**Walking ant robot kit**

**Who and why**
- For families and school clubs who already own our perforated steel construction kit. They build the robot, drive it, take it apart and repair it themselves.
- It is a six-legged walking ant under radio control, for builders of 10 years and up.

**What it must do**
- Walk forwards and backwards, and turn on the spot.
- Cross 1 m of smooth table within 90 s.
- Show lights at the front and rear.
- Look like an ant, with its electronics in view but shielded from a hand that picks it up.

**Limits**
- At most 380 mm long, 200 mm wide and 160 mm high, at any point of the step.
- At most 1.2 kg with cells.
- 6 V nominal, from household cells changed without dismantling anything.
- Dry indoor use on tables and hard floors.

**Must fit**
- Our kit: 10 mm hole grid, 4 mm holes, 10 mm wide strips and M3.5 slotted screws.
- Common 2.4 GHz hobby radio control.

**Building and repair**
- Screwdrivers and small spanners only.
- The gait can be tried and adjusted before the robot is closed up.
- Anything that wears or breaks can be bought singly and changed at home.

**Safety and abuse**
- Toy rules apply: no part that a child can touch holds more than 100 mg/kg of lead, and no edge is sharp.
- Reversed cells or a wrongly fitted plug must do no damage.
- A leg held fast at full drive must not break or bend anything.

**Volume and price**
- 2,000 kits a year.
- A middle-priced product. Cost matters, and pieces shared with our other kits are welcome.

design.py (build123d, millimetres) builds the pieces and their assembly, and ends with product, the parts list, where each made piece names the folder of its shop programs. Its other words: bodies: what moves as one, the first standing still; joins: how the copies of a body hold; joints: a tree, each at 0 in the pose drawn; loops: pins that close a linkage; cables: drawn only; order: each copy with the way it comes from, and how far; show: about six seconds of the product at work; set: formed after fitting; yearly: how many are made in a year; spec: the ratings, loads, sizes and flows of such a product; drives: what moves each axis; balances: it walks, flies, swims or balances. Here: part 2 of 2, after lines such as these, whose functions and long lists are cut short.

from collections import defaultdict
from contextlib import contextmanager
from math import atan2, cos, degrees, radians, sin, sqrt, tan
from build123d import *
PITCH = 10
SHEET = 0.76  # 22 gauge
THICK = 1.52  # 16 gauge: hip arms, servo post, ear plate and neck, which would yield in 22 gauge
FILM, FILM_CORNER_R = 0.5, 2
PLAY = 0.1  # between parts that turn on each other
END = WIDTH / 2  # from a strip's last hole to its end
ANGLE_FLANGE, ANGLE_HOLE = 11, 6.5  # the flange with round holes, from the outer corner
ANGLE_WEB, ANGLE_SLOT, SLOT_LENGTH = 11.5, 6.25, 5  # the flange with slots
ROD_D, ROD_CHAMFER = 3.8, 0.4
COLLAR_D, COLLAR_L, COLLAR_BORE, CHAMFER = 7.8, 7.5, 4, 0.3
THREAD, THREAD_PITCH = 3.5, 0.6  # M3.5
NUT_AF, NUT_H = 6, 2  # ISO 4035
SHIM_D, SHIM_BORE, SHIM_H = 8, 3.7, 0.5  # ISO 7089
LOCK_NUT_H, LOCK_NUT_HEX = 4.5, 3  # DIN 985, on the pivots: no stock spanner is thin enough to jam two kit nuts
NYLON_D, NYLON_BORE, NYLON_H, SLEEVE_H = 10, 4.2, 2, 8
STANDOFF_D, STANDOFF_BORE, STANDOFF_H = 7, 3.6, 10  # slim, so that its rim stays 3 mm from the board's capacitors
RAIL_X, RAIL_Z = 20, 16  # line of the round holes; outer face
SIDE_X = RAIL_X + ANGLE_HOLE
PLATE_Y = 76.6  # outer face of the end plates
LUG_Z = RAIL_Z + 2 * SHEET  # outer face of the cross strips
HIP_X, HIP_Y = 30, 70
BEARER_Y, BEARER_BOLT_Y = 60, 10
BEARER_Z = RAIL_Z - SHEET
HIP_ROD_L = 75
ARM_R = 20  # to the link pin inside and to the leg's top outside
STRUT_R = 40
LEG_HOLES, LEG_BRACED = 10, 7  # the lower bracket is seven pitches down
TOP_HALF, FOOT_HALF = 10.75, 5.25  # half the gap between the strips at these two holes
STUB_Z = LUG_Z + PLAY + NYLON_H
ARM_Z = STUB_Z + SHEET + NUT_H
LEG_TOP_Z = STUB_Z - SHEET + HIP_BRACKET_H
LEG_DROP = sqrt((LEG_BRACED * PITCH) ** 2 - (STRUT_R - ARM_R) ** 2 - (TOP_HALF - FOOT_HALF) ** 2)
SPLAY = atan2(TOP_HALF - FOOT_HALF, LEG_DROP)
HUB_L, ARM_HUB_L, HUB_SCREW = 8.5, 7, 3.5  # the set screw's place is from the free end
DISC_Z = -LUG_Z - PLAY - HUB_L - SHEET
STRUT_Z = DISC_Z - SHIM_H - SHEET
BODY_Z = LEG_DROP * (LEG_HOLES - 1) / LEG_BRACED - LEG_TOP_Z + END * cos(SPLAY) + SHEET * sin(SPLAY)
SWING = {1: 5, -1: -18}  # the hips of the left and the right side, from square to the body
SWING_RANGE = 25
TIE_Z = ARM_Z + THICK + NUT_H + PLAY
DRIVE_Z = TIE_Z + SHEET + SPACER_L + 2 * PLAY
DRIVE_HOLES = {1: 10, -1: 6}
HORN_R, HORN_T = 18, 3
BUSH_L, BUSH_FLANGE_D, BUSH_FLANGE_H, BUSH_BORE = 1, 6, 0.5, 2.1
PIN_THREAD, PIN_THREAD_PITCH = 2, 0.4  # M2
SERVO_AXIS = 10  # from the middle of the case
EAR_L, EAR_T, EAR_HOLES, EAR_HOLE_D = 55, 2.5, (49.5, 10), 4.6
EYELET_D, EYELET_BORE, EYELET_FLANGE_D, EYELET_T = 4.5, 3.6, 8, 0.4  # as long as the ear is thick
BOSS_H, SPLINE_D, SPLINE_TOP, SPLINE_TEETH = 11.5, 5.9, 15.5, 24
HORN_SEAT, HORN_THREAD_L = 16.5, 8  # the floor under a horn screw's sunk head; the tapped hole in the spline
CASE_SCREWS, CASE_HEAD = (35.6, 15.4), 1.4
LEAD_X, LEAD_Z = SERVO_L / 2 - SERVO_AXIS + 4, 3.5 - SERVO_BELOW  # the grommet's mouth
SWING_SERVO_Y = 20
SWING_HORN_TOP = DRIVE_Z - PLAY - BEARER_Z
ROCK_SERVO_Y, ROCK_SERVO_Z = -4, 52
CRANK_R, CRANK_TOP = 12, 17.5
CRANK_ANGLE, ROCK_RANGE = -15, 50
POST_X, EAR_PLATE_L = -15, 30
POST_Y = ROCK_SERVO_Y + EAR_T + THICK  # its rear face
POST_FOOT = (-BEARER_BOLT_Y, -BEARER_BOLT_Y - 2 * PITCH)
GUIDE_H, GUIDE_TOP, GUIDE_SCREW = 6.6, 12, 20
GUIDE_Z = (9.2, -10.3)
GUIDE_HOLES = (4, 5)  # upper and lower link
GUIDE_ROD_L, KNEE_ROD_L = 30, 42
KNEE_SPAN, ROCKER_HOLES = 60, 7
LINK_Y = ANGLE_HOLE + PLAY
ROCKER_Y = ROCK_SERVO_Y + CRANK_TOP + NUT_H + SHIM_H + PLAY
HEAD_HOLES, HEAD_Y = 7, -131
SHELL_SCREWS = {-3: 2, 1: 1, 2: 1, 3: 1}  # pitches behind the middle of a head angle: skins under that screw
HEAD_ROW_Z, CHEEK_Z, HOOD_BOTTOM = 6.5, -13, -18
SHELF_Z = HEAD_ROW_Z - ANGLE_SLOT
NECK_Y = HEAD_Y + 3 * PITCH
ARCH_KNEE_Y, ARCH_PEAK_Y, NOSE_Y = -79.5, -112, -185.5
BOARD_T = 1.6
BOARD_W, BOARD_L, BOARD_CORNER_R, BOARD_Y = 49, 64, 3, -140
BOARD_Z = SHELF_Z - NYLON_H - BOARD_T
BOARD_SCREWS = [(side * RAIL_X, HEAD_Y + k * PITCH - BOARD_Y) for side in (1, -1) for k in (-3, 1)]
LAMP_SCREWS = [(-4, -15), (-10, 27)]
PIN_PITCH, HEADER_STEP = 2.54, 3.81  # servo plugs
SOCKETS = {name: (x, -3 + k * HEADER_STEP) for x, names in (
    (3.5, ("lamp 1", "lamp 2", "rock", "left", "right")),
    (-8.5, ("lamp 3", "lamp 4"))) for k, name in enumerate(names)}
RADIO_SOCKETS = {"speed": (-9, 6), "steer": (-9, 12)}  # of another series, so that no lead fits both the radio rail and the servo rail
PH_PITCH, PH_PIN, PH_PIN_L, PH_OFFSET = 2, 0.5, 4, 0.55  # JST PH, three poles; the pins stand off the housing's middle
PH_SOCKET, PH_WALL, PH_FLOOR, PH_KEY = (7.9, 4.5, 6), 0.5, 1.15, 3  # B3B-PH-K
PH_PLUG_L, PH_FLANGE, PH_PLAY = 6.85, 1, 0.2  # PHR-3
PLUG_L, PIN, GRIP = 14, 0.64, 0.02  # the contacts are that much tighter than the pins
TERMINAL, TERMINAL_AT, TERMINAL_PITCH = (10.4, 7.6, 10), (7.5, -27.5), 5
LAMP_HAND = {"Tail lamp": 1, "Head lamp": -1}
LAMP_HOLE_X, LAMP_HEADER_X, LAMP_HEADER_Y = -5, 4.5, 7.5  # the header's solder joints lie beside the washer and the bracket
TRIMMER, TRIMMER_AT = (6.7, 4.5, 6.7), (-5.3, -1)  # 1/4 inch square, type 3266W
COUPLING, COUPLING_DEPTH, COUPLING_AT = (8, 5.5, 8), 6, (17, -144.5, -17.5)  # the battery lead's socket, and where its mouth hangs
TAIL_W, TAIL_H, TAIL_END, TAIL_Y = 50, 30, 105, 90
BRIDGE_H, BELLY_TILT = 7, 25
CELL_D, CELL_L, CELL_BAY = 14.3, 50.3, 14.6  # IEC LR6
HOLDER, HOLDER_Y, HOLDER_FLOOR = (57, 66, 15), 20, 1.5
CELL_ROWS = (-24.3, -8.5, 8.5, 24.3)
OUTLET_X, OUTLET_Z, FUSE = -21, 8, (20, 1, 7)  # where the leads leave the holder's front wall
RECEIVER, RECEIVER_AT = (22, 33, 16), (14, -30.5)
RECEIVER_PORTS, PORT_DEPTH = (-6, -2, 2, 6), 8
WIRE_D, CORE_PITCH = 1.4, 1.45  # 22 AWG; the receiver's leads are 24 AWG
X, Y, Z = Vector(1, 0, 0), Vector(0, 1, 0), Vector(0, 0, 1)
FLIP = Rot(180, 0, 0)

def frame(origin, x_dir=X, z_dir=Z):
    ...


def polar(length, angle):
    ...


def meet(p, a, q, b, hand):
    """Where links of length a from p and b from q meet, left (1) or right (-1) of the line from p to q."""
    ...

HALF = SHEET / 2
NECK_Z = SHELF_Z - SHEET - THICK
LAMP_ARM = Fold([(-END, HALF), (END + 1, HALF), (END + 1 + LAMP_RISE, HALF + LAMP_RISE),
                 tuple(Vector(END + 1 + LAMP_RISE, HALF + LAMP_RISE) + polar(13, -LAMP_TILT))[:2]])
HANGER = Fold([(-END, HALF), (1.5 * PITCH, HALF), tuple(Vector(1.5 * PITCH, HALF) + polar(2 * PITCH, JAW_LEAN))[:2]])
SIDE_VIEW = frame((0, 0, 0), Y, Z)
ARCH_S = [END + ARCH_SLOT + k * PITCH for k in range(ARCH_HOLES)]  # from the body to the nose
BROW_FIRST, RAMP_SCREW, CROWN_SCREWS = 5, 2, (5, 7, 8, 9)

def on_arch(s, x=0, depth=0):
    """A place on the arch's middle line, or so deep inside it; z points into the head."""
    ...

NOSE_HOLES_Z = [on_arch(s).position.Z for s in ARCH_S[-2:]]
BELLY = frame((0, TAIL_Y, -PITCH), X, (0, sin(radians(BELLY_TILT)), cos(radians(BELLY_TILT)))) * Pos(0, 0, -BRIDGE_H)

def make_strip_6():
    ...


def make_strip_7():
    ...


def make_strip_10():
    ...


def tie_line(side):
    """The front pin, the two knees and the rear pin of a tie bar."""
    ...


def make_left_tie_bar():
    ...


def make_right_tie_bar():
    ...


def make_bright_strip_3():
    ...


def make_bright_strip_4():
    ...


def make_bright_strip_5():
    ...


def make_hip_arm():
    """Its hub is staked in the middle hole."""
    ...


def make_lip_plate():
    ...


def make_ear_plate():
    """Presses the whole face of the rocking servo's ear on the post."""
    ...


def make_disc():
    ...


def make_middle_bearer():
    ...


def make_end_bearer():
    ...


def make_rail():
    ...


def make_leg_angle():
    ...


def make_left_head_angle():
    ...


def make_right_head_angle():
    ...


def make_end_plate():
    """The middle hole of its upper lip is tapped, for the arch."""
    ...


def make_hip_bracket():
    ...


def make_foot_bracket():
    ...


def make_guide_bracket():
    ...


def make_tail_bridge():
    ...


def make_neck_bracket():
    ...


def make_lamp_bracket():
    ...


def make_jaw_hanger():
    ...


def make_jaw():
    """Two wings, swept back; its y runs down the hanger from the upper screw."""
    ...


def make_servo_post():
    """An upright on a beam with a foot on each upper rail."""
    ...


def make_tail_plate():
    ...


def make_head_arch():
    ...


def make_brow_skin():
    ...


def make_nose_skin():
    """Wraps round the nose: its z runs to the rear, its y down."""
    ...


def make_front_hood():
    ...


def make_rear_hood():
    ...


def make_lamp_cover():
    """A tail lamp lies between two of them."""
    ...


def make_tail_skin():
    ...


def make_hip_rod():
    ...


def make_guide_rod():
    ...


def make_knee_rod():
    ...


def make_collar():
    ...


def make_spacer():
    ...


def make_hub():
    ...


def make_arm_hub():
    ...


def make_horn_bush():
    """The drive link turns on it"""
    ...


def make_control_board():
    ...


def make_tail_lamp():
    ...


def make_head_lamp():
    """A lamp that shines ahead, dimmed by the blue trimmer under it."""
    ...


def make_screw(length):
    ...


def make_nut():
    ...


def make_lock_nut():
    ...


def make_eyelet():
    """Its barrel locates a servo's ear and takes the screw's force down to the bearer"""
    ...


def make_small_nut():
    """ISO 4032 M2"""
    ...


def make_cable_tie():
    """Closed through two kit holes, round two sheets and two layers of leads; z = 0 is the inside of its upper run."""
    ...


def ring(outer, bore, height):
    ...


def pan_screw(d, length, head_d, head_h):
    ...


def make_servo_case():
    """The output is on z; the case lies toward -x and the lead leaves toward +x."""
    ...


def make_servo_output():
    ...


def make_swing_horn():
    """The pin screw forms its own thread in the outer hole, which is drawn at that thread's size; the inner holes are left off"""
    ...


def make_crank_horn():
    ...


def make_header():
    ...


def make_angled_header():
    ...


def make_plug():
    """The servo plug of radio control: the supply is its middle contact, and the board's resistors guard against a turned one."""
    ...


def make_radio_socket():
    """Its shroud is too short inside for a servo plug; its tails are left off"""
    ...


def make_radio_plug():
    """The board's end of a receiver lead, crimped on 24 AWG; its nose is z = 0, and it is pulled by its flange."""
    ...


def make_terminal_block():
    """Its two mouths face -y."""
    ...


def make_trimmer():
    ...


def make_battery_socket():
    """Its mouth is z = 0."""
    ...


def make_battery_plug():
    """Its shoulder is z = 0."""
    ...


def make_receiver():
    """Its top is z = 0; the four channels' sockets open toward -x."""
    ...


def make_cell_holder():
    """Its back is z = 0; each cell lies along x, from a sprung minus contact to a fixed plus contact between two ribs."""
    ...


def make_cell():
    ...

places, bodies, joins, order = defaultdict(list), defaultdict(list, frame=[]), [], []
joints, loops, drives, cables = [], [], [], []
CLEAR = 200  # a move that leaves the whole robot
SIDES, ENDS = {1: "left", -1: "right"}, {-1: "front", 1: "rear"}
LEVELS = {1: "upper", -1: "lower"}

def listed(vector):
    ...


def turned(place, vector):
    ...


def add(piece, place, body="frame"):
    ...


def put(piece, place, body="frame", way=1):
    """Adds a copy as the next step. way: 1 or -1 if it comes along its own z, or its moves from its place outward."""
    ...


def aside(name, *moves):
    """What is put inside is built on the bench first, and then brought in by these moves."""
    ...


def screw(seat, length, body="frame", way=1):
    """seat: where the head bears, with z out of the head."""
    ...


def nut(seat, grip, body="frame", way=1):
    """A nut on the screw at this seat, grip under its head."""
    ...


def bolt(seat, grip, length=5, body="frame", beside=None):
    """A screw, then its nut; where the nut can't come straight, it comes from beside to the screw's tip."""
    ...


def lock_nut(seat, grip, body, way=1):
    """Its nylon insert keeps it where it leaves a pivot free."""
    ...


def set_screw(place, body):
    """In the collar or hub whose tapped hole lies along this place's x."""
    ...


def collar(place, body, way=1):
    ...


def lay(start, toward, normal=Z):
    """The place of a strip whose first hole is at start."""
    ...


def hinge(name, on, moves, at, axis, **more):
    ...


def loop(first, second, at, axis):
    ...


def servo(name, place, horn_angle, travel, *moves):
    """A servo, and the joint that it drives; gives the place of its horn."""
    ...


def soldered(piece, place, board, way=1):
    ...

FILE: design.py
def plugged(place, socket, piece="Plug", way=1):
    joins.append([put(piece, place, way=way), socket, "press"])  # its sprung contacts grip the pins and pull off by hand
    return place


def lamp(piece, seat):
    """An LED module whose underside and screw hole lie at seat; gives its plug's place."""
    hand = LAMP_HAND[piece]
    place = seat * Pos(-hand * LAMP_HOLE_X, 0, 0)
    board = put(piece, place)
    if piece == "Head lamp":
        soldered("Trimmer", place * Pos(*TRIMMER_AT, BOARD_T), board)
    pins = place * frame((hand * LAMP_HEADER_X, LAMP_HEADER_Y - PIN_PITCH / 2, BOARD_T + PIN_PITCH / 2), X, Y)
    return plugged(pins * Pos(0, 0, PIN_PITCH), soldered("Angled header", pins, board, [turned(place, Z * CLEAR)]))


def hip_place(side, end, swing=None):
    return Pos(side * HIP_X, end * HIP_Y) * Rot(0, 0, (SWING[side] if swing is None else swing) + 90 - side * 90)


def link_pin(side, end, swing=None):
    return (hip_place(side, end, swing) * Pos(-ARM_R, 0)).position


def horn_angle(side, swing=None):
    """The horn's angle from square to the body, with that side's hips at this swing."""
    axis = Vector(0, -side * SWING_SERVO_Y)
    arm = (meet(axis, HORN_R, link_pin(side, 1, swing), (DRIVE_HOLES[side] - 1) * PITCH, -side) - axis) * side
    return degrees(atan2(arm.Y, arm.X))


def upright(point, y=0):
    return Vector(point.X, y, point.Y)


servos = {SIDES[side]: frame((0, -side * SWING_SERVO_Y, BEARER_Z), Y * side) for side in SIDES}
servos["rock"] = frame((0, ROCK_SERVO_Y, ROCK_SERVO_Z), -X, Y)
horns, plugs, headers, sockets = {}, {}, {}, {}
HOLDER_PLACE, BOARD_PLACE = frame((0, HOLDER_Y, -RAIL_Z), X, -Z), Pos(0, BOARD_Y, BOARD_Z)
CRANK = Vector(0, ROCK_SERVO_Z) + polar(CRANK_R, 90 - CRANK_ANGLE)  # as (x, z)
LINK_OUTER = LINK_Y + SHEET + PLAY


def guide_links(side):
    """The holes, the pivot and the pin of a middle leg's upper and lower links, as (x, z)."""
    upper, lower = (Vector(side * (SIDE_X + GUIDE_H), z) for z in GUIDE_Z)
    knee = meet(CRANK, (ROCKER_HOLES - 1) * PITCH, upper, (GUIDE_HOLES[0] - 1) * PITCH, side)
    shin = meet(knee, KNEE_SPAN, lower, (GUIDE_HOLES[1] - 1) * PITCH, side)
    return {1: (GUIDE_HOLES[0], upper, knee), -1: (GUIDE_HOLES[1], lower, shin)}


def build_rail(side, level):
    """A rail gets its guide on the bench, where the nuts lie open."""
    name, (holes, pivot, pin) = f"{SIDES[side]} {LEVELS[level]}", guide_links(side)[level]
    with aside(name + " rail", X * side * CLEAR):
        rail = put("Rail", frame((side * SIDE_X, 0, level * RAIL_Z), -X * side, -Z * level))
        with aside(name + " guide", X * side * CLEAR):
            put("Guide bracket", frame((side * SIDE_X, 0, pivot.Y), Y, X * side))
            put("Guide rod", frame(upright(pivot, -GUIDE_ROD_L / 2), X, Y))
            for end in ENDS:
                link, lean = f"{name} {ENDS[end]} link", {1: 15, -1: 45}[level]
                put(f"Bright strip {holes}", lay(upright(pivot, end * LINK_Y), upright(pin, end * LINK_Y), Y * end), link)
                collar(frame(upright(pivot, end * LINK_OUTER), upright(polar(1, 90 - side * lean)), Y * end), "frame")
                hinge(link.replace("link", "guide"), "frame", link, upright(pivot, end * LINK_Y), Y)
        for end in ENDS:
            bolt(frame((side * (SIDE_X - SHEET), end * GUIDE_SCREW, pivot.Y), Y, -X * side), 2 * SHEET)
    return rail


def build_upper_deck():
    """The swing servos stand one behind the other on three bearers: the front one works the left legs."""
    put("Middle bearer", Pos(0, 0, BEARER_Z - SHEET))
    for side, name in SIDES.items():
        travel = sorted(horn_angle(side, way * SWING_RANGE) - horn_angle(side) for way in (1, -1))
        horns[side] = servo(name + " swing", servos[name], horn_angle(side) - 90, travel, -Y * side * CLEAR)
        put("End bearer", frame((0, -side * BEARER_Y, BEARER_Z - SHEET), X * side), way=-1)
        for hole in GridLocations(*EAR_HOLES, 2, 2).local_locations:
            seat = servos[name] * Pos(-SERVO_AXIS, 0, EAR_T) * hole
            put("Eyelet", seat)
            bolt(seat * Pos(0, 0, EYELET_T), EYELET_T + EAR_T + SHEET, 8, beside=X * (1 if seat.position.X > 0 else -1))
    for side in SIDES:
        build_rail(side, 1)
        for y in (-BEARER_Y, BEARER_BOLT_Y, BEARER_Y):
            bolt(Pos(side * RAIL_X, y, RAIL_Z) * Rot(0, 0, 90), 2 * SHEET)
    put("Servo post", frame((0, POST_Y, RAIL_Z), Y, Z))
    for side in SIDES:
        for y, layers, length in zip(POST_FOOT, (2, 1), (6, 5)):
            bolt(Pos(side * RAIL_X, y, RAIL_Z + THICK) * Rot(0, 0, 90), THICK + layers * SHEET, length)


def build_lower_deck():
    """The cell holder and the receiver hang under the two lower rails."""
    with aside("lower deck", Y * CLEAR):
        holder = put("Cell holder", HOLDER_PLACE)
        rails = [build_rail(side, -1) for side in SIDES]
        for side in SIDES:
            bolt(Pos(side * RAIL_X, HOLDER_Y, SHEET - RAIL_Z), HOLDER_FLOOR + SHEET)
        place = Pos(*RECEIVER_AT, -RAIL_Z)
        receiver = put("Receiver", place, way=-1)
        joins.append([receiver, rails[0], "glue"])  # it is stuck on with double-sided tape
        for name, y in zip(("speed", "steer"), RECEIVER_PORTS):
            plugs[name] = plugged(place * frame((PORT_DEPTH - RECEIVER[0] / 2, y, 1 - RECEIVER[2] / 2), Z, -X), receiver)
    return holder


def cross_strip(end, level):
    """Its screws pass through the end plate's lip into the tapped ends of the rails."""
    put("Strip 7", frame((-HIP_X, end * HIP_Y, level * (RAIL_Z + SHEET)), X, Z * level))
    for side in SIDES:
        screw(frame((side * RAIL_X, end * HIP_Y, level * LUG_Z), Y, Z * level), 5)


def build_body():
    build_upper_deck()
    with aside("front end", -Y * CLEAR):
        put("End plate", frame((0, -PLATE_Y, 0), Z, Y))
        for side in SIDES:
            put("Neck bracket", frame((side * PITCH, -PLATE_Y, NECK_Z), Y, Z), way=[-Y * CLEAR])
            bolt(frame((side * PITCH, -PLATE_Y - THICK, PITCH), X, -Y), THICK + SHEET)
    cross_strip(-1, 1)
    holder = build_lower_deck()
    cross_strip(-1, -1)
    with aside("rear end", Y * CLEAR):
        put("End plate", frame((0, PLATE_Y, 0), Z, -Y))
        put("Tail plate", frame((0, PLATE_Y, 0), X, Y))
        for side in SIDES:
            bolt(frame((side * PITCH, PLATE_Y + SHEET, 0), X, Y), 2 * SHEET)
    for level in LEVELS:
        cross_strip(1, level)
    return holder


def build_chassis():
    """Two angles on a cross strip, with the control board and two LED modules under them."""
    with aside("head", Z * 2, -Y * CLEAR):
        board = put("Control board", BOARD_PLACE)
        soldered("Terminal block", BOARD_PLACE * Pos(*TERMINAL_AT, BOARD_T), board)
        for name, at in (SOCKETS | RADIO_SOCKETS).items():
            headers[name] = soldered("Header" if name in SOCKETS else "Radio socket", BOARD_PLACE * Pos(*at, BOARD_T), board)
        for at in BOARD_SCREWS:
            put("Nylon washer", BOARD_PLACE * Pos(*at, BOARD_T))
        for side, name in SIDES.items():
            put(name.capitalize() + " head angle", frame((side * SIDE_X, HEAD_Y, SHELF_Z), -X * side))
        grip = BOARD_T + NYLON_H + SHEET
        for at in BOARD_SCREWS:
            bolt(BOARD_PLACE * Pos(*at, grip), grip, 8)
        put("Bright strip 5", Pos(-RAIL_X, NECK_Y, SHELF_Z - SHEET), way=-1)
        for side in SIDES:
            bolt(Pos(side * RAIL_X, NECK_Y, SHELF_Z + SHEET), 2 * SHEET)
        for name, at in zip(("lamp 1", "lamp 2"), LAMP_SCREWS):
            seat, drop = BOARD_PLACE * Pos(*at, BOARD_T), BOARD_T + STANDOFF_H
            screw(seat, 16)
            put("Standoff", seat * Pos(0, 0, -drop), way=-1)
            with aside(name, -Z * CLEAR):
                plugs[name] = lamp("Head lamp", seat * frame((0, 0, -drop), -X, -Z))
            nut(seat, drop + BOARD_T)
    for side in SIDES:
        bolt(Pos(side * PITCH, NECK_Y, SHELF_Z), SHEET + THICK)


def plug_in():
    """The leads are plugged in and tied with the head still open, so that the ant is tried before its shell goes on."""
    for name, at in RADIO_SOCKETS.items():
        sockets[name] = plugged(BOARD_PLACE * Pos(*at, BOARD_T + PH_FLOOR), headers[name], "Radio plug")
    for name, at in SOCKETS.items():
        sockets[name] = plugged(BOARD_PLACE * Pos(*at, BOARD_T + PIN_PITCH), headers[name])
    with aside("battery coupling", -Z * CLEAR):
        plugged(Pos(COUPLING_AT), put("Battery socket", Pos(COUPLING_AT)), "Battery plug", -1)
    tie = add("Cable tie", Pos(0, -HIP_Y, -RAIL_Z))
    order.append({"put": [tie], "in_place": "tied"})
    joins.append([tie, "End plate-1", "tie"])


def build_shell():
    """The clear skins are screwed to the arch, and go over the chassis with it; the screws that hold it need no nuts."""
    with aside("shell", Z * CLEAR):
        put("Head arch", SIDE_VIEW)
        put("Brow skin", SIDE_VIEW, way=[(Y - Z) * CLEAR])
        put("Front hood", Pos(), way=[-Z * CLEAR])
        put("Rear hood", Pos(), way=[-Z * CLEAR])
        for k, skins in ((RAMP_SCREW, 1), *((k, 2) for k in CROWN_SCREWS)):
            bolt(on_arch(ARCH_S[k], 0, -HALF) * FLIP, SHEET + skins * FILM)
        put("Nose skin", frame((0, NOSE_Y, 0), X, Y), way=[-Z * CLEAR])
        bolt(frame((0, NOSE_Y - HALF, NOSE_HOLES_Z[0]), X, -Y), SHEET + 2 * FILM)
        hanger = frame((0, NOSE_Y + HALF + 2 * FILM, NOSE_HOLES_Z[1]), -Z, Y)
        with aside("jaw", -Z * CLEAR):
            put("Jaw hanger", hanger)
            seat = hanger * HANGER.at(END + PITCH, 0, -HALF) * Rot(180, 0, 90)
            put("Lip plate", seat)
            bolt(seat * Pos(0, 0, SHEET), 2 * SHEET)
            seat = hanger * HANGER.at(HANGER.length - END - PITCH, 0, HALF)
            put("Jaw", seat * Rot(0, 0, -90))
            for x in (0, PITCH):
                bolt(seat * Pos(x, 0, -SHEET) * FLIP, 2 * SHEET)
        bolt(frame((0, NOSE_Y - HALF, NOSE_HOLES_Z[1]), X, -Y), 2 * SHEET + 2 * FILM)
    screw(Pos(0, -HIP_Y, LUG_Z + SHEET), 5)
    for side in SIDES:
        for k, skins in SHELL_SCREWS.items():
            screw(frame((side * (SIDE_X + skins * FILM), HEAD_Y + k * PITCH, HEAD_ROW_Z), Y, X * side), 5)
        for piece, x in (("Yellow strip 7", SIDE_X - SHEET), ("Strip 7", SIDE_X + FILM)):
            put(piece, frame((side * x, HEAD_Y - 3 * PITCH, CHEEK_Z), Y, X * side), way=[-Z * CLEAR])
        for k in (-2, 2):
            seat = frame((side * (SIDE_X + FILM + SHEET), HEAD_Y + k * PITCH, CHEEK_Z), Y, X * side)
            bolt(seat, 2 * SHEET + FILM, beside=-Z)


def build_tail():
    """Two LED modules on top, each between two clear covers and the right one turned plug up, and a clear skin on two bridges"""
    with aside("tail", Y * CLEAR):
        put("Tail bridge", BELLY)
        put("Tail skin", SIDE_VIEW, way=[turned(BELLY, Y * CLEAR)])
        for side in SIDES:
            bolt(BELLY * Pos(side * PITCH, 0, -FILM) * FLIP, SHEET + FILM, beside=turned(BELLY, -Y))
        put("Tail bridge", frame((0, TAIL_Y, PITCH + BRIDGE_H), X, -Z), way=[-Y * CLEAR])
        for side, name in zip(SIDES, ("lamp 3", "lamp 4")):
            arm = frame((side * PITCH, TAIL_Y, PITCH + BRIDGE_H), Y, Z)
            put("Lamp bracket", arm)
            bolt(arm * Pos(0, 0, SHEET), 2 * SHEET + FILM, beside=-Y)
            seat = arm * LAMP_ARM.at(LAMP_ARM.length - END, 0, HALF) * Rot(0, 0, -90 * side)
            put("Lamp cover", seat * Pos(-LAMP_HOLE_X, 0, 0))
            put("Nylon washer", seat * Pos(0, 0, FILM))
            with aside(name, turned(seat, Z * CLEAR)):
                plugs[name] = lamp("Tail lamp", seat * Pos(0, 0, FILM + NYLON_H))
            top = FILM + NYLON_H + BOARD_T
            put("Nylon washer", seat * Pos(0, 0, top))
            for k in range(2):  # they lift the upper cover over the plug
                put("Nylon shim", seat * Pos(0, 0, top + NYLON_H + k * SHIM_H))
            top += NYLON_H + 2 * SHIM_H
            put("Lamp cover", seat * Pos(-LAMP_HOLE_X, 0, top))
            bolt(seat * Pos(0, 0, top + FILM), top + FILM + SHEET, 12, beside=X * side)
    for side in SIDES:
        for level in LEVELS:
            screw(frame((side * TAIL_W / 2, TAIL_Y, level * PITCH), Y, X * side), 5)


def build_corner_leg(side, end):
    """Two strips on an arm above and a strut below; both are set on the rod, which turns in the cross strips' ends."""
    name, hip = f"{SIDES[side]} {ENDS[end]} leg", hip_place(side, end)
    hub_place = hip * Pos(0, 0, DISC_Z + SHEET) * Rot(0, 0, -30 * side)
    arm_hub_place = hip * Pos(0, 0, ARM_Z + THICK) * Rot(0, 0, 60)
    put("Nylon washer", hip * Pos(0, 0, LUG_Z + PLAY), name)
    with aside(name, X * side * CLEAR):
        put("Hip bracket", hip * frame((ARM_R, 0, STUB_Z - SHEET), Y, Z), name)
        put("Bright strip 3", hip * Pos(0, 0, STUB_Z), name)
        seats = [(hip * Pos(x, 0, STUB_Z - layers * SHEET) * FLIP, layers * SHEET) for x, layers in ((PITCH, 0), (ARM_R, 1))]
        for seat, under in seats:
            bolt(seat, under + SHEET, 10, name)
        with aside(name + " arm", Z * CLEAR):
            arm = put("Hip arm", hip * Pos(0, 0, ARM_Z), name)
            joins.append([put("Arm hub", arm_hub_place, name), arm, "stake"])
            bolt(hip * Pos(-ARM_R, 0, ARM_Z) * FLIP, THICK, 20, name)
        for seat, under in seats:
            nut(seat, under + SHEET + NUT_H + THICK, name)
        legs = [hip * lay((ARM_R, hand * TOP_HALF, LEG_TOP_Z), (STRUT_R, hand * FOOT_HALF, LEG_TOP_Z - LEG_DROP),
                          (0, hand * cos(SPLAY), -sin(SPLAY))) for hand in (1, -1)]
        for leg in legs:
            put("Strip 10", leg, name)
            bolt(leg * Pos(0, 0, SHEET), 2 * SHEET, body=name, beside=Z)
        with aside(name + " strut", turned(hip, -X * CLEAR)):
            put("Foot bracket", hip * frame((STRUT_R, 0, STRUT_Z - SHEET), Y, -Z), name)
            put("Bright strip 4", hip * Pos(PITCH, 0, STRUT_Z - SHEET), name)
            put("Strip 6", hip * Pos(-PITCH, 0, STRUT_Z), name)
            bolt(hip * Pos(STRUT_R, 0, STRUT_Z - 2 * SHEET) * FLIP, 3 * SHEET, body=name)
            for x in (PITCH, -PITCH):
                put("Washer", hip * Pos(x, 0, STRUT_Z + SHEET), name)
            with aside(name + " disc", Z * CLEAR):
                disc = put("Disc", hip * Pos(0, 0, DISC_Z), name)
                joins.append([put("Hub", hub_place, name), disc, "stake"])
            for x, layers in ((PITCH, 1), (-PITCH, 0)):
                bolt(hip * Pos(x, 0, STRUT_Z - layers * SHEET) * FLIP, (2 + layers) * SHEET + SHIM_H, 6, name)
        for leg in legs:
            screw(leg * Pos(LEG_BRACED * PITCH, 0, SHEET), 5, name)
    put("Hip rod", hip * Pos(0, 0, ARM_Z + THICK + ARM_HUB_L + ROD_CHAMFER - HIP_ROD_L), name)
    set_screw(hub_place * Pos(0, 0, HUB_L - HUB_SCREW), name)
    set_screw(arm_hub_place * Pos(0, 0, ARM_HUB_L - HUB_SCREW), name)
    hinge(name.replace("leg", "hip"), "frame", name, hip.position + Z * LUG_Z, Z)


def build_swing_linkage(side):
    """A tie bar joins the two hips of a side."""
    name, (front, rear) = SIDES[side], (link_pin(side, end) + Z * TIE_Z for end in ENDS)
    tie, drive, horn_body = name + " tie bar", name + " drive link", name + " swing horn"
    first, second = (front + knee for knee in tie_line(side)[1:3])
    with aside(tie, Z * CLEAR):
        put(tie.capitalize(), Pos(front), tie)
        put("Strip 6", lay(first - Z * SHEET, second - Z * SHEET), tie, -1)  # doubles its middle against buckling
        for joint in (first, second):
            bolt(Pos(joint + Z * SHEET), 2 * SHEET, body=tie)
    for end, pin in zip(ENDS, (front, rear)):
        put("Spacer", Pos(pin + Z * (SHEET + PLAY)), f"{name} {ENDS[end]} leg")
    horn_pin = horns[side] * Pos(HORN_R, 0, SWING_HORN_TOP)
    with aside(drive, Z * CLEAR):
        put("Swing horn", horns[side], horn_body)
        put(f"Strip {DRIVE_HOLES[side]}", lay(horn_pin.position + Z * PLAY, (rear.X, rear.Y, DRIVE_Z)), drive)
        put("Horn bush", horn_pin, horn_body)
        put("Pin screw", horn_pin * Pos(0, 0, BUSH_L + BUSH_FLANGE_H), horn_body)
        put("Pin nut", horn_pin * Pos(0, 0, -HORN_T) * FLIP, horn_body)  # jams the screw in the horn
    put("Horn screw", horns[side] * Pos(0, 0, HORN_SEAT), horn_body)
    for end, pin in zip(ENDS, (front, rear)):
        lock_nut(Pos(pin.X, pin.Y, DRIVE_Z) * FLIP, SHEET + PLAY if end == 1 else 0, f"{name} {ENDS[end]} leg")
    hinge(name + " horn pin", horn_body, drive, horn_pin.position, Z)
    loop(drive, name + " rear leg", Vector(rear.X, rear.Y, DRIVE_Z), Z)
    hinge(name + " tie pin", name + " rear leg", tie, rear, Z)
    loop(tie, name + " front leg", front, Z)

def build_middle_leg(side):
    """A channel of two angles between the two pairs of guide links; gives the axis of its knee rod."""
    name, leg = SIDES[side], SIDES[side] + " middle leg"
    knee, shin = (pin for _, _, pin in guide_links(side).values())
    down = upright(shin - knee).normalized()
    outward = Vector(-down.Z, 0, down.X) * side
    axis = frame(upright(knee), upright(polar(1, -40 if side == 1 else 90)), Y)
    with aside(leg, X * side * CLEAR):
        middle = upright(knee) + down * (LEG_HOLES - 1) * PITCH / 2
        for end in ENDS:
            place = frame(middle + Y * end * ANGLE_HOLE + outward * (ANGLE_SLOT - end * HALF), -Y * end, -outward)
            put("Leg angle", place, leg, [Y * end * CLEAR])
        for k in (1, LEG_HOLES - 2):
            bolt(frame(upright(knee) + down * k * PITCH + outward * (ANGLE_SLOT - 1.5 * SHEET), down, -outward), 2 * SHEET, body=leg)
    put("Knee rod", axis * Pos(0, 0, -LINK_OUTER - COLLAR_L - ROD_CHAMFER), leg)
    collar(axis * Pos(0, 0, -LINK_OUTER - COLLAR_L), leg, [-Y * PITCH, Z * CLEAR])
    shims = ROCKER_Y - PLAY - SHIM_H
    put("Nylon sleeve", axis * Pos(0, 0, shims - SLEEVE_H), leg)
    for k in range(2 - side):  # the right rocking link lies behind the left one
        put("Nylon shim", axis * Pos(0, 0, shims + k * SHIM_H), leg)
    seat = frame(upright(shin, LINK_OUTER), X, Y)
    screw(seat, 20, leg)
    lock_nut(seat, 2 * LINK_OUTER, leg, [-Y * PITCH, X * side * CLEAR])
    hinge(name + " knee", name + " upper front link", leg, upright(knee, -LINK_Y), Y)
    for link, pin, end in (("upper rear", knee, 1), ("lower front", shin, -1), ("lower rear", shin, 1)):
        loop(f"{name} {link} link", leg, upright(pin, end * LINK_Y), Y)
    return axis


def build_rocker(knees):
    """The rocking servo lies on its side over the body; screws from the rear clamp one ear between the post and the ear plate."""
    travel = (-ROCK_RANGE - CRANK_ANGLE, ROCK_RANGE - CRANK_ANGLE)
    crank = servo("rock", servos["rock"], 90 + CRANK_ANGLE, travel, -Y * 2, Z * CLEAR)
    put("Ear plate", frame((POST_X, ROCK_SERVO_Y, ROCK_SERVO_Z), Z, -Y), way=[Z * CLEAR])
    for k in (-1, 1):
        screw(frame((POST_X, POST_Y, ROCK_SERVO_Z + k * EAR_HOLES[1] / 2), Z, Y), 6)
    pin = crank * Pos(CRANK_R, 0, CRANK_TOP - HORN_T) * FLIP
    with aside("crank", Y * 8, Z * CLEAR):
        put("Crank horn", crank, "rock horn")
        bolt(pin, HORN_T, 16, "rock horn")
        put("Washer", pin * Pos(0, 0, -HORN_T - NUT_H) * FLIP, "rock horn")
    put("Horn screw", crank * Pos(0, 0, HORN_SEAT), "rock horn")
    for layer, (side, name) in enumerate(SIDES.items()):
        y, link, leg = ROCKER_Y + layer * 2 * SHIM_H, name + " rocking link", name + " middle leg"
        put("Strip 7", lay(upright(CRANK, y), knees[side].position + Y * y, Y), link, [Y * 12, Z * CLEAR])
        collar(knees[side] * Pos(0, 0, y + SHEET + PLAY), leg, [Y * 12, Z * CLEAR])
        hinge(name + " crank pin", "rock horn", link, upright(CRANK, y), Y)
        loop(link, leg, knees[side].position + Y * y, Y)
    lock_nut(pin, HORN_T + NUT_H + 3 * SHIM_H + SHEET + 2 * PLAY, "rock horn")


def fit_cells(holder):
    for k, y in enumerate(CELL_ROWS):
        way = X * (-1) ** k
        place = HOLDER_PLACE * frame(Vector(0, y, HOLDER_FLOOR + CELL_D / 2) - way * CELL_L / 2, Y, way)
        joins.append([put("Cell", place, way=[-Z * CLEAR]), holder, "snap"])


def run(start, through, end, either_way=False):
    """The stops (point, line of the cores, way) of a flat lead that leaves start and enters end along their z, its cores along their x."""
    points = [start.position, *map(Vector, through), end.position]
    bisectors = [((b - a).normalized() + (c - b).normalized()).normalized() for a, b, c in zip(points, points[1:], points[2:])]
    ways = [turned(start, Z), *bisectors, -turned(end, Z)]
    across = [turned(start, X)]
    for way in ways[1:]:
        across.append((across[-1] - way * across[-1].dot(way)).normalized())
    twist = across[-1].get_signed_angle(turned(end, X), ways[-1])
    if either_way:
        twist = (twist + 90) % 180 - 90
    return [(point, v.rotate(Axis((0, 0, 0), way), twist * k / (len(ways) - 1)), way) for k, (point, v, way) in enumerate(zip(points, across, ways))]


def lead(name, colours, start, end, spreads):
    """spreads: the pitch of its cores at the two ends."""
    if name in TIED:
        (x, layer), (before, after) = TIED[name], LEAD_WAYS[name]
        stops = run(start, before, frame((x, -HIP_Y, -LUG_Z - (layer + 0.5) * CORE_PITCH), X, Y), True)
        stops += run(frame(*stops[-1]), after, end)[1:]
    else:
        stops = run(start, LEAD_WAYS[name][0], end)
    gaps = [spreads[0], *[CORE_PITCH] * (len(stops) - 2), spreads[1]]
    for k, colour in enumerate(colours):
        core = k - (len(colours) - 1) / 2
        cables.append({"d": WIRE_D, "finish": colour + " plastic", "through": [
            ["frame", listed(point + v * gap * core + Z * BODY_Z), listed(way)] for (point, v, way), gap in zip(stops, gaps)]})


def lay_leads():
    back = lambda plug: plug * Pos(0, 0, PLUG_L)
    for name, place in servos.items():
        grommet = place * frame((LEAD_X, 0, LEAD_Z), Y, X)
        lead(name, ("black", "red", "yellow"), grommet, back(sockets[name]), (CORE_PITCH, PIN_PITCH))
    for name, plug in plugs.items():
        length, pitch = (PH_PLUG_L, PH_PITCH) if name in RADIO_SOCKETS else (PLUG_L, PIN_PITCH)
        lead(name, ("#6b3420", "red", "#ff6a1e"), back(plug), sockets[name] * Pos(0, 0, length), (PIN_PITCH, pitch))
    inlet = BOARD_PLACE * frame((TERMINAL_AT[0], TERMINAL_AT[1] - TERMINAL[1] / 2 + 1, BOARD_T + 3.5), X, -Y)
    outlet = HOLDER_PLACE * frame((OUTLET_X, HOLDER[1] / 2, OUTLET_Z), X, Y)
    plug, socket = (Pos(COUPLING_AT) * frame(Z * way * COUPLING[2], X, Z * way) for way in (-1, 1))
    lead("supply", ("black", "red"), outlet, plug, (CORE_PITCH, PIN_PITCH))
    lead("pigtail", ("black", "red"), socket, inlet, (PIN_PITCH, TERMINAL_PITCH))


# A cable tie under the front plate takes the pull of the seven leads that pass under it, and keeps them off the hips' discs.
TIED = {"right": (-6.75, 0), "lamp 4": (-2.25, 0), "lamp 3": (2.25, 0), "left": (6.75, 0),
        "steer": (-6.75, 1), "speed": (-2.25, 1), "supply": (4.5, 1)}  # x and layer
LEAD_WAYS = {  # up to the tie, and on to the control board
    "left": [[(3, 2, -9), (13, 4, -8), (21, -11, -3), (21, -30, -1), (19, -46, -3), (12, -54, -10), (8, -61, -18)],
             [(9, -80, -18), (18, -88, -11), (20, -90, 3), (19, -97, 14), (17, -109, 21), (10, -121, 24), (6, -128, 22)]],
    "right": [[(-4, -2, -6), (-13, -5, -4), (-21, -11, -3), (-22, -30, -1), (-19, -46, -3), (-11, -54, -10), (-8, -60, -17)],
              [(-9, -80, -18), (-16, -87, -11), (-20, -90, 3), (-16, -96, 14), (-3, -110, 19), (1, -117, 22), (3, -123, 21)]],
    "rock": [[(-21, -32, 51), (-18, -44, 46), (-6, -57, 39), (0, -69, 32), (3, -79, 27), (9, -87, 20), (12, -95, 18), (14, -106, 22),
              (13, -118, 27), (6, -131, 24)]],
    "speed": [[(-11, -42, -23), (-6, -54, -23), (-3, -61, -21)],
              [(-4, -82, -21), (-14, -92, -16), (-20, -93, -7), (-20, -94, 4), (-17, -101, 13), (-10, -117, 20), (-7, -130, 23)]],
    "steer": [[(-11, -36, -23), (-12, -50, -24), (-8, -61, -21)],
              [(-10, -80, -21), (-18, -84, -16), (-22, -85, -6), (-22, -86, 7), (-19, -101, 17), (-17, -114, 20), (-13, -127, 21)]],
    "lamp 1": [[(-1, -123, -11), (-11, -129, -6), (7, -151, -9), (12, -160, -12), (15, -171, -14), (15, -179, -6), (14, -177, 7),
                (10, -164, 20), (5, -149, 22)]],
    "lamp 2": [[(7, -84, -15), (13, -86, -11), (17, -110, -7), (23, -123, -9), (24, -144, -7), (23, -154, -8), (17, -169, -12),
                (18, -178, -3), (20, -174, 11), (15, -164, 22), (9, -152, 25), (6, -144, 22)]],
    "lamp 3": [[(17, 138, -1), (18, 136, -15), (27, 116, -27), (32, 97, -20), (33, 80, -5), (28, 74, -1), (22, 67, 1), (16, 50, 4),
                (16, 0, 4), (16, -46, 4), (6, -55, -4), (2, -60, -17)],
               [(3, -80, -17), (1, -85, -6), (1, -87, 2), (-3, -96, 15), (-9, -114, 26), (-9, -135, 27), (-9, -141, 21)]],
    "lamp 4": [[(-19, 91, 46), (-22, 84, 42), (-30, 84, 30), (-34, 87, 11), (-32, 81, 0), (-28, 74, -2), (-21, 68, 1), (-16, 50, 4),
                (-15, 0, 4), (-16, -45, 5), (-6, -55, -4), (-3, -61, -17)],
               [(-3, -79, -18), (-6, -90, -10), (-2, -93, 1), (1, -99, 15), (-4, -114, 24), (-10, -130, 25), (-9, -136, 22)]],
    "supply": [[(-20, -26, -26), (-15, -43, -30), (-2, -54, -28), (4, -62, -22)],
               [(7, -82, -20), (15, -94, -17), (20, -106, -16), (21, -114, -20), (20, -122, -27), (18, -131, -32), (17, -140, -31)]],
    "pigtail": [[(17, -148, -5), (16, -158, -6), (10, -167, -11), (7, -177, -11), (7, -179, -3)]],
}

cell_holder = build_body()
build_chassis()
build_tail()
knee_rods = {}
for each_side in SIDES:
    build_corner_leg(each_side, -1)
    knee_rods[each_side] = build_middle_leg(each_side)
    build_corner_leg(each_side, 1)
    build_swing_linkage(each_side)
build_rocker(knee_rods)
plug_in()
fit_cells(cell_holder)
build_shell()
lay_leads()

SCREW_LENGTHS = (5, 6, 8, 10, 12, 16, 20)

if __name__ == "__main__":
    def copies(piece, shape):
        return [place * shape for place in places[piece]]

    assembly = Compound(children=[
        *copies("Rail", make_rail()),  # Rail
        *copies("End plate", make_end_plate()),  # End plate
        *copies("Strip 6", make_strip_6()),  # Strip 6
        *copies("Strip 7", make_strip_7()),  # Strip 7
        *copies("Yellow strip 7", make_strip_7()),  # Yellow strip 7
        *copies("Strip 10", make_strip_10()),  # Strip 10
        *copies("Left tie bar", make_left_tie_bar()),  # Left tie bar
        *copies("Right tie bar", make_right_tie_bar()),  # Right tie bar
        *copies("Bright strip 3", make_bright_strip_3()),  # Bright strip 3
        *copies("Bright strip 4", make_bright_strip_4()),  # Bright strip 4
        *copies("Bright strip 5", make_bright_strip_5()),  # Bright strip 5
        *copies("Middle bearer", make_middle_bearer()),  # Middle bearer
        *copies("End bearer", make_end_bearer()),  # End bearer
        *copies("Servo post", make_servo_post()),  # Servo post
        *copies("Ear plate", make_ear_plate()),  # Ear plate
        *copies("Guide bracket", make_guide_bracket()),  # Guide bracket
        *copies("Leg angle", make_leg_angle()),  # Leg angle
        *copies("Hip bracket", make_hip_bracket()),  # Hip bracket
        *copies("Foot bracket", make_foot_bracket()),  # Foot bracket
        *copies("Disc", make_disc()),  # Disc
        *copies("Hub", make_hub()),  # Hub
        *copies("Hip arm", make_hip_arm()),  # Hip arm
        *copies("Arm hub", make_arm_hub()),  # Arm hub
        *copies("Hip rod", make_hip_rod()),  # Hip rod
        *copies("Guide rod", make_guide_rod()),  # Guide rod
        *copies("Knee rod", make_knee_rod()),  # Knee rod
        *copies("Collar", make_collar()),  # Collar
        *copies("Spacer", make_spacer()),  # Spacer
        *copies("Horn bush", make_horn_bush()),  # Horn bush
        *copies("Neck bracket", make_neck_bracket()),  # Neck bracket
        *copies("Left head angle", make_left_head_angle()),  # Left head angle
        *copies("Right head angle", make_right_head_angle()),  # Right head angle
        *copies("Head arch", make_head_arch()),  # Head arch
        *copies("Brow skin", make_brow_skin()),  # Brow skin
        *copies("Nose skin", make_nose_skin()),  # Nose skin
        *copies("Front hood", make_front_hood()),  # Front hood
        *copies("Rear hood", make_rear_hood()),  # Rear hood
        *copies("Jaw hanger", make_jaw_hanger()),  # Jaw hanger
        *copies("Lip plate", make_lip_plate()),  # Lip plate
        *copies("Jaw", make_jaw()),  # Jaw
        *copies("Tail plate", make_tail_plate()),  # Tail plate
        *copies("Tail bridge", make_tail_bridge()),  # Tail bridge
        *copies("Tail skin", make_tail_skin()),  # Tail skin
        *copies("Lamp cover", make_lamp_cover()),  # Lamp cover
        *copies("Lamp bracket", make_lamp_bracket()),  # Lamp bracket
        *copies("Control board", make_control_board()),  # Control board
        *copies("Head lamp", make_head_lamp()),  # Head lamp
        *copies("Tail lamp", make_tail_lamp()),  # Tail lamp
        *copies("Servo case", make_servo_case()),  # Servo case
        *copies("Servo output", make_servo_output()),  # Servo output
        *copies("Swing horn", make_swing_horn()),  # Swing horn
        *copies("Crank horn", make_crank_horn()),  # Crank horn
        *copies("Header", make_header()),  # Header
        *copies("Angled header", make_angled_header()),  # Angled header
        *copies("Terminal block", make_terminal_block()),  # Terminal block
        *copies("Trimmer", make_trimmer()),  # Trimmer
        *copies("Plug", make_plug()),  # Plug
        *copies("Radio socket", make_radio_socket()),  # Radio socket
        *copies("Radio plug", make_radio_plug()),  # Radio plug
        *copies("Battery socket", make_battery_socket()),  # Battery socket
        *copies("Battery plug", make_battery_plug()),  # Battery plug
        *copies("Receiver", make_receiver()),  # Receiver
        *copies("Cell holder", make_cell_holder()),  # Cell holder
        *copies("Cell", make_cell()),  # Cell
        *copies("Nut", make_nut()),  # Nut
        *copies("Lock nut", make_lock_nut()),  # Lock nut
        *copies("Eyelet", make_eyelet()),  # Eyelet
        *copies("Cable tie", make_cable_tie()),  # Cable tie
        *copies("Screw 5", make_screw(5)),  # Screw 5
        *copies("Screw 6", make_screw(6)),  # Screw 6
        *copies("Screw 8", make_screw(8)),  # Screw 8
        *copies("Screw 10", make_screw(10)),  # Screw 10
        *copies("Screw 12", make_screw(12)),  # Screw 12
        *copies("Screw 16", make_screw(16)),  # Screw 16
        *copies("Screw 20", make_screw(20)),  # Screw 20
        *copies("Washer", ring(SHIM_D, SHIM_BORE, SHIM_H)),  # Washer
        *copies("Nylon shim", ring(NYLON_D, NYLON_BORE, SHIM_H)),  # Nylon shim
        *copies("Nylon washer", ring(NYLON_D, NYLON_BORE, NYLON_H)),  # Nylon washer
        *copies("Nylon sleeve", ring(NYLON_D, NYLON_BORE, SLEEVE_H)),  # Nylon sleeve
        *copies("Standoff", ring(STANDOFF_D, STANDOFF_BORE, STANDOFF_H)),  # Standoff
        *copies("Servo screw", pan_screw(1.8, 24, 3.6, CASE_HEAD)),  # Servo screw
        *copies("Horn screw", pan_screw(3, 8, 5.6, 2.4)),  # Horn screw
        *copies("Pin screw", pan_screw(PIN_THREAD, 6, 4, 1.6)),  # Pin screw
        *copies("Pin nut", make_small_nut()),  # Pin nut
    ])

RED, BRIGHT = "#d0121c paint", "zinc steel"
# Children handle the kit, so none of its steels is leaded.
STEEL, WIRE = "steel DC01", "cold-heading steel C10C"
BAR = "mild steel S235"
SERVO = "standard hobby servo 40 x 20, 4.8 to 6 V, 0.54 N m"


def made(material, finish, *names):
    return {name: {"folder": name.lower().replace(" ", "_"), "material": material, "finish": finish} for name in names}


def bought(name, material, finish, **more):
    return {"bought": name, "material": material, "finish": finish, **more}


def thread(male, start, end, d=THREAD, pitch=THREAD_PITCH):
    return {"male": male, "d": d, "pitch": pitch, "from": list(start), "to": list(end)}


def cross_thread(z):
    return [thread(False, (COLLAR_D / 2, 0, z), (0.9, 0, z))]


TRAVEL = {joint["name"]: joint["range"] for joint in joints if "range" in joint}
# One middle leg presses down; the corner legs of its side swing forward while the others push back.
STRIDE = [{name: TRAVEL[name][end] for name in names} for end, names in (
    (1, ["rock"]), (1, ["left swing", "right swing"]), (0, ["rock"]), (0, ["left swing", "right swing"]))]

product = {
    "name": "Walking ant robot kit",
    "yearly": 2000,
    "pieces": {
        **made(STEEL, RED, "Strip 6", "Strip 7", "Strip 10", "Left tie bar", "Right tie bar", "Rail", "Leg angle", "End plate", "Head arch", "Jaw"),
        **made(STEEL, BRIGHT, "Bright strip 3", "Bright strip 4", "Bright strip 5", "Hip arm", "Lip plate", "Middle bearer", "End bearer",
               "Left head angle", "Right head angle", "Hip bracket", "Foot bracket", "Guide bracket", "Tail bridge", "Neck bracket", "Lamp bracket",
               "Jaw hanger", "Ear plate"),
        **made("mild steel S235", BRIGHT, "Servo post"),
        **made(STEEL, "#f4b800 paint", "Disc"),
        **made(STEEL, "#1f6b3c paint", "Tail plate"),
        "Yellow strip 7": {"folder": "strip_7", "material": STEEL, "finish": "#f4b800 paint"},
        **made("PET", "clear", "Brow skin", "Nose skin", "Front hood", "Rear hood", "Tail skin", "Lamp cover"),
        **made(WIRE, BRIGHT, "Hip rod", "Guide rod", "Knee rod", "Spacer"),
        **made(BAR, BRIGHT, "Horn bush"),
        "Collar": {"folder": "collar", "material": WIRE, "finish": BRIGHT, "threads": cross_thread(COLLAR_L / 2)},
        "Hub": {"folder": "hub", "material": WIRE, "finish": BRIGHT, "set": True, "threads": cross_thread(HUB_L - HUB_SCREW)},
        "Arm hub": {"folder": "arm_hub", "material": WIRE, "finish": BRIGHT, "set": True, "threads": cross_thread(ARM_HUB_L - HUB_SCREW)},
        **made("FR4", "green", "Control board", "Head lamp", "Tail lamp"),
        **{f"Screw {n}": bought(f"slotted cheese head screw ISO 1207 M3.5 x {n}", "steel", BRIGHT, threads=[thread(True, (0, 0, 0), (0, 0, -n))])
           for n in SCREW_LENGTHS},
        "Nut": bought("thin hexagon nut ISO 4035 M3.5", "steel", BRIGHT, threads=[thread(False, (0, 0, 0), (0, 0, NUT_H))]),
        "Lock nut": bought("nylon-insert lock nut DIN 985 M3.5", "steel", BRIGHT, threads=[thread(False, (0, 0, 0), (0, 0, LOCK_NUT_H))]),
        "Eyelet": bought("flanged eyelet 3.6 x 4.5 x 2.5", "brass", "brass"),
        "Cable tie": bought("cable tie 2.5 x 100", "PA6", "black plastic", flexible=True),
        "Washer": bought("plain washer ISO 7089 M3.5", "steel", BRIGHT),
        "Nylon shim": bought("nylon washer 4.2 x 10 x 0.5", "PA6", "white plastic"),
        "Nylon washer": bought("nylon washer 4.2 x 10 x 2", "PA6", "white plastic"),
        "Nylon sleeve": bought("nylon spacer 4.2 x 10 x 8", "PA6", "white plastic"),
        "Standoff": bought("nylon spacer 3.6 x 7 x 10", "PA6", "white plastic"),
        "Servo case": bought(SERVO, "ABS", "#17171c plastic", grams=37),
        "Servo output": bought(SERVO, "PA6", "white plastic", grams=2, threads=[thread(False, (0, 0, SPLINE_TOP), (0, 0, SPLINE_TOP - HORN_THREAD_L), 3, 0.5)]),
        "Servo screw": bought(SERVO, "steel", BRIGHT, grams=0.5),
        "Swing horn": bought("servo horn, 24 teeth, 18 mm arm", "PA6", "#dcd8dc plastic", threads=[
            thread(False, (HORN_R, 0, SWING_HORN_TOP), (HORN_R, 0, SWING_HORN_TOP - HORN_T), PIN_THREAD, PIN_THREAD_PITCH)]),
        "Crank horn": bought("servo horn, 24 teeth, 12 mm arm", "PA6", "#dcd8dc plastic"),
        "Horn screw": {"bought": "ISO7045 M3x8", "finish": "blackened steel"},
        "Pin screw": {"bought": "ISO7045 M2x6", "finish": "blackened steel"},
        "Pin nut": {"bought": "ISO4032 M2"},
        "Header": bought("pin header connector 1 x 3, 2.54 mm, 3 A", "PBT-GF30", "black plastic", grams=0.2),
        "Angled header": bought("right-angle pin header connector 1 x 3, 2.54 mm, 3 A", "PBT-GF30", "black plastic", grams=0.2),
        "Terminal block": bought("screw terminal block 2 x 5 mm, 10 A", "PA6", "#1c4fb4 plastic", grams=2),
        "Plug": bought("servo connector 1 x 3, 2.54 mm, crimped contacts, 3 A", "PA6", "black plastic", grams=0.4),
        "Radio socket": bought("keyed header connector JST B3B-PH-K, 1 x 3, 2 mm, 2 A", "PA6", "black plastic", grams=0.2),
        "Radio plug": bought("keyed connector JST PHR-3, 1 x 3, 2 mm, crimped contacts, 2 A", "PA6", "black plastic", grams=0.2),
        "Battery socket": bought("keyed wire-to-wire connector, socket 1 x 2, 2.54 mm, 3 A", "PA6", "black plastic", grams=0.4),
        "Battery plug": bought("keyed wire-to-wire connector, plug 1 x 2, 2.54 mm, 3 A", "PA6", "black plastic", grams=0.4),
        "Trimmer": bought("trimmer potentiometer 3266W, 500 ohm, 0.25 W", "PBT-GF30", "#2f62c8 plastic", grams=0.4),
        "Receiver": bought("4-channel 2.4 GHz receiver, 4.5 to 6.5 V", "ABS", "#17171c plastic", grams=8),
        "Cell holder": bought("battery holder 4 x AA with spring contacts, ribs against reversed cells, 3 A resettable fuse and leads", "PP", "#24242c plastic", grams=14),
        "Cell": {"bought": "CELL AA", "grams": 23},
    },
    "bodies": bodies,
    "joins": joins,
    "joints": joints,
    "loops": loops,
    "drives": drives,
    "balances": True,  # it walks; at rest it stands on its corner feet without power
    # Supply: four AA cells, 6 V when new, 3 A at most. The 3 A resettable fuse sits on the holder, ahead of the red and black
    #   lead, which ends in a keyed plug under the head; the socket's pigtail stays in the board's terminal block. The slide
    #   switch under the board turns on two MOSFETs back to back, which cut everything and block reversed cells.
    # Servo rail, the cells' own voltage, 3 A: the three servos (1 A each as they start, driver and potentiometer inside) by their
    #   black, red and yellow leads, and the four LED modules (15 mA each) by their brown, red and orange leads. Starting servos
    #   pull it down to 4.2 V on new cells and 3.4 V on spent ones; the servos are then slower and weaker than rated.
    # Radio rail, 5.1 V, 60 mA, from a step-up converter that holds it down to 2 V on the servo rail: the receiver (40 mA) by
    #   its two leads, whose keyed 2 mm plugs fit no header of the servo rail, and the logic rail's regulator.
    # Logic rail, 3.3 V, 20 mA: the ATmega88, which reads the receiver's speed and steer channels and sends 50 Hz pulses,
    #   each signal through 2.2 kilohms.
    "cables": cables,  # each core of a flat lead is drawn as a wire of its own
    "order": order,  # the plugs go on with their leads, which have no steps here
    "show": [{"light": True, "seconds": 0.2}, *[{"move": move, "seconds": 0.7} for move in 2 * STRIDE]],
    "spec": {
        "grams": 900,
        "volts": 6,
        # Swing: half the weight on two feet 46 mm from their hips, at a friction of 0.5. Rock: half the weight on one middle foot.
        "work": [*({"drive": name + " swing", "by": "motor", "out": name + " front hip", "travel": 2 * SWING_RANGE, "newtons": 115, "rated": 350}
                   for name in SIDES.values()),
                 {"drive": "rock", "by": "motor", "out": "left upper front guide", "travel": 30, "newtons": 300, "rated": 350}],
    },
}
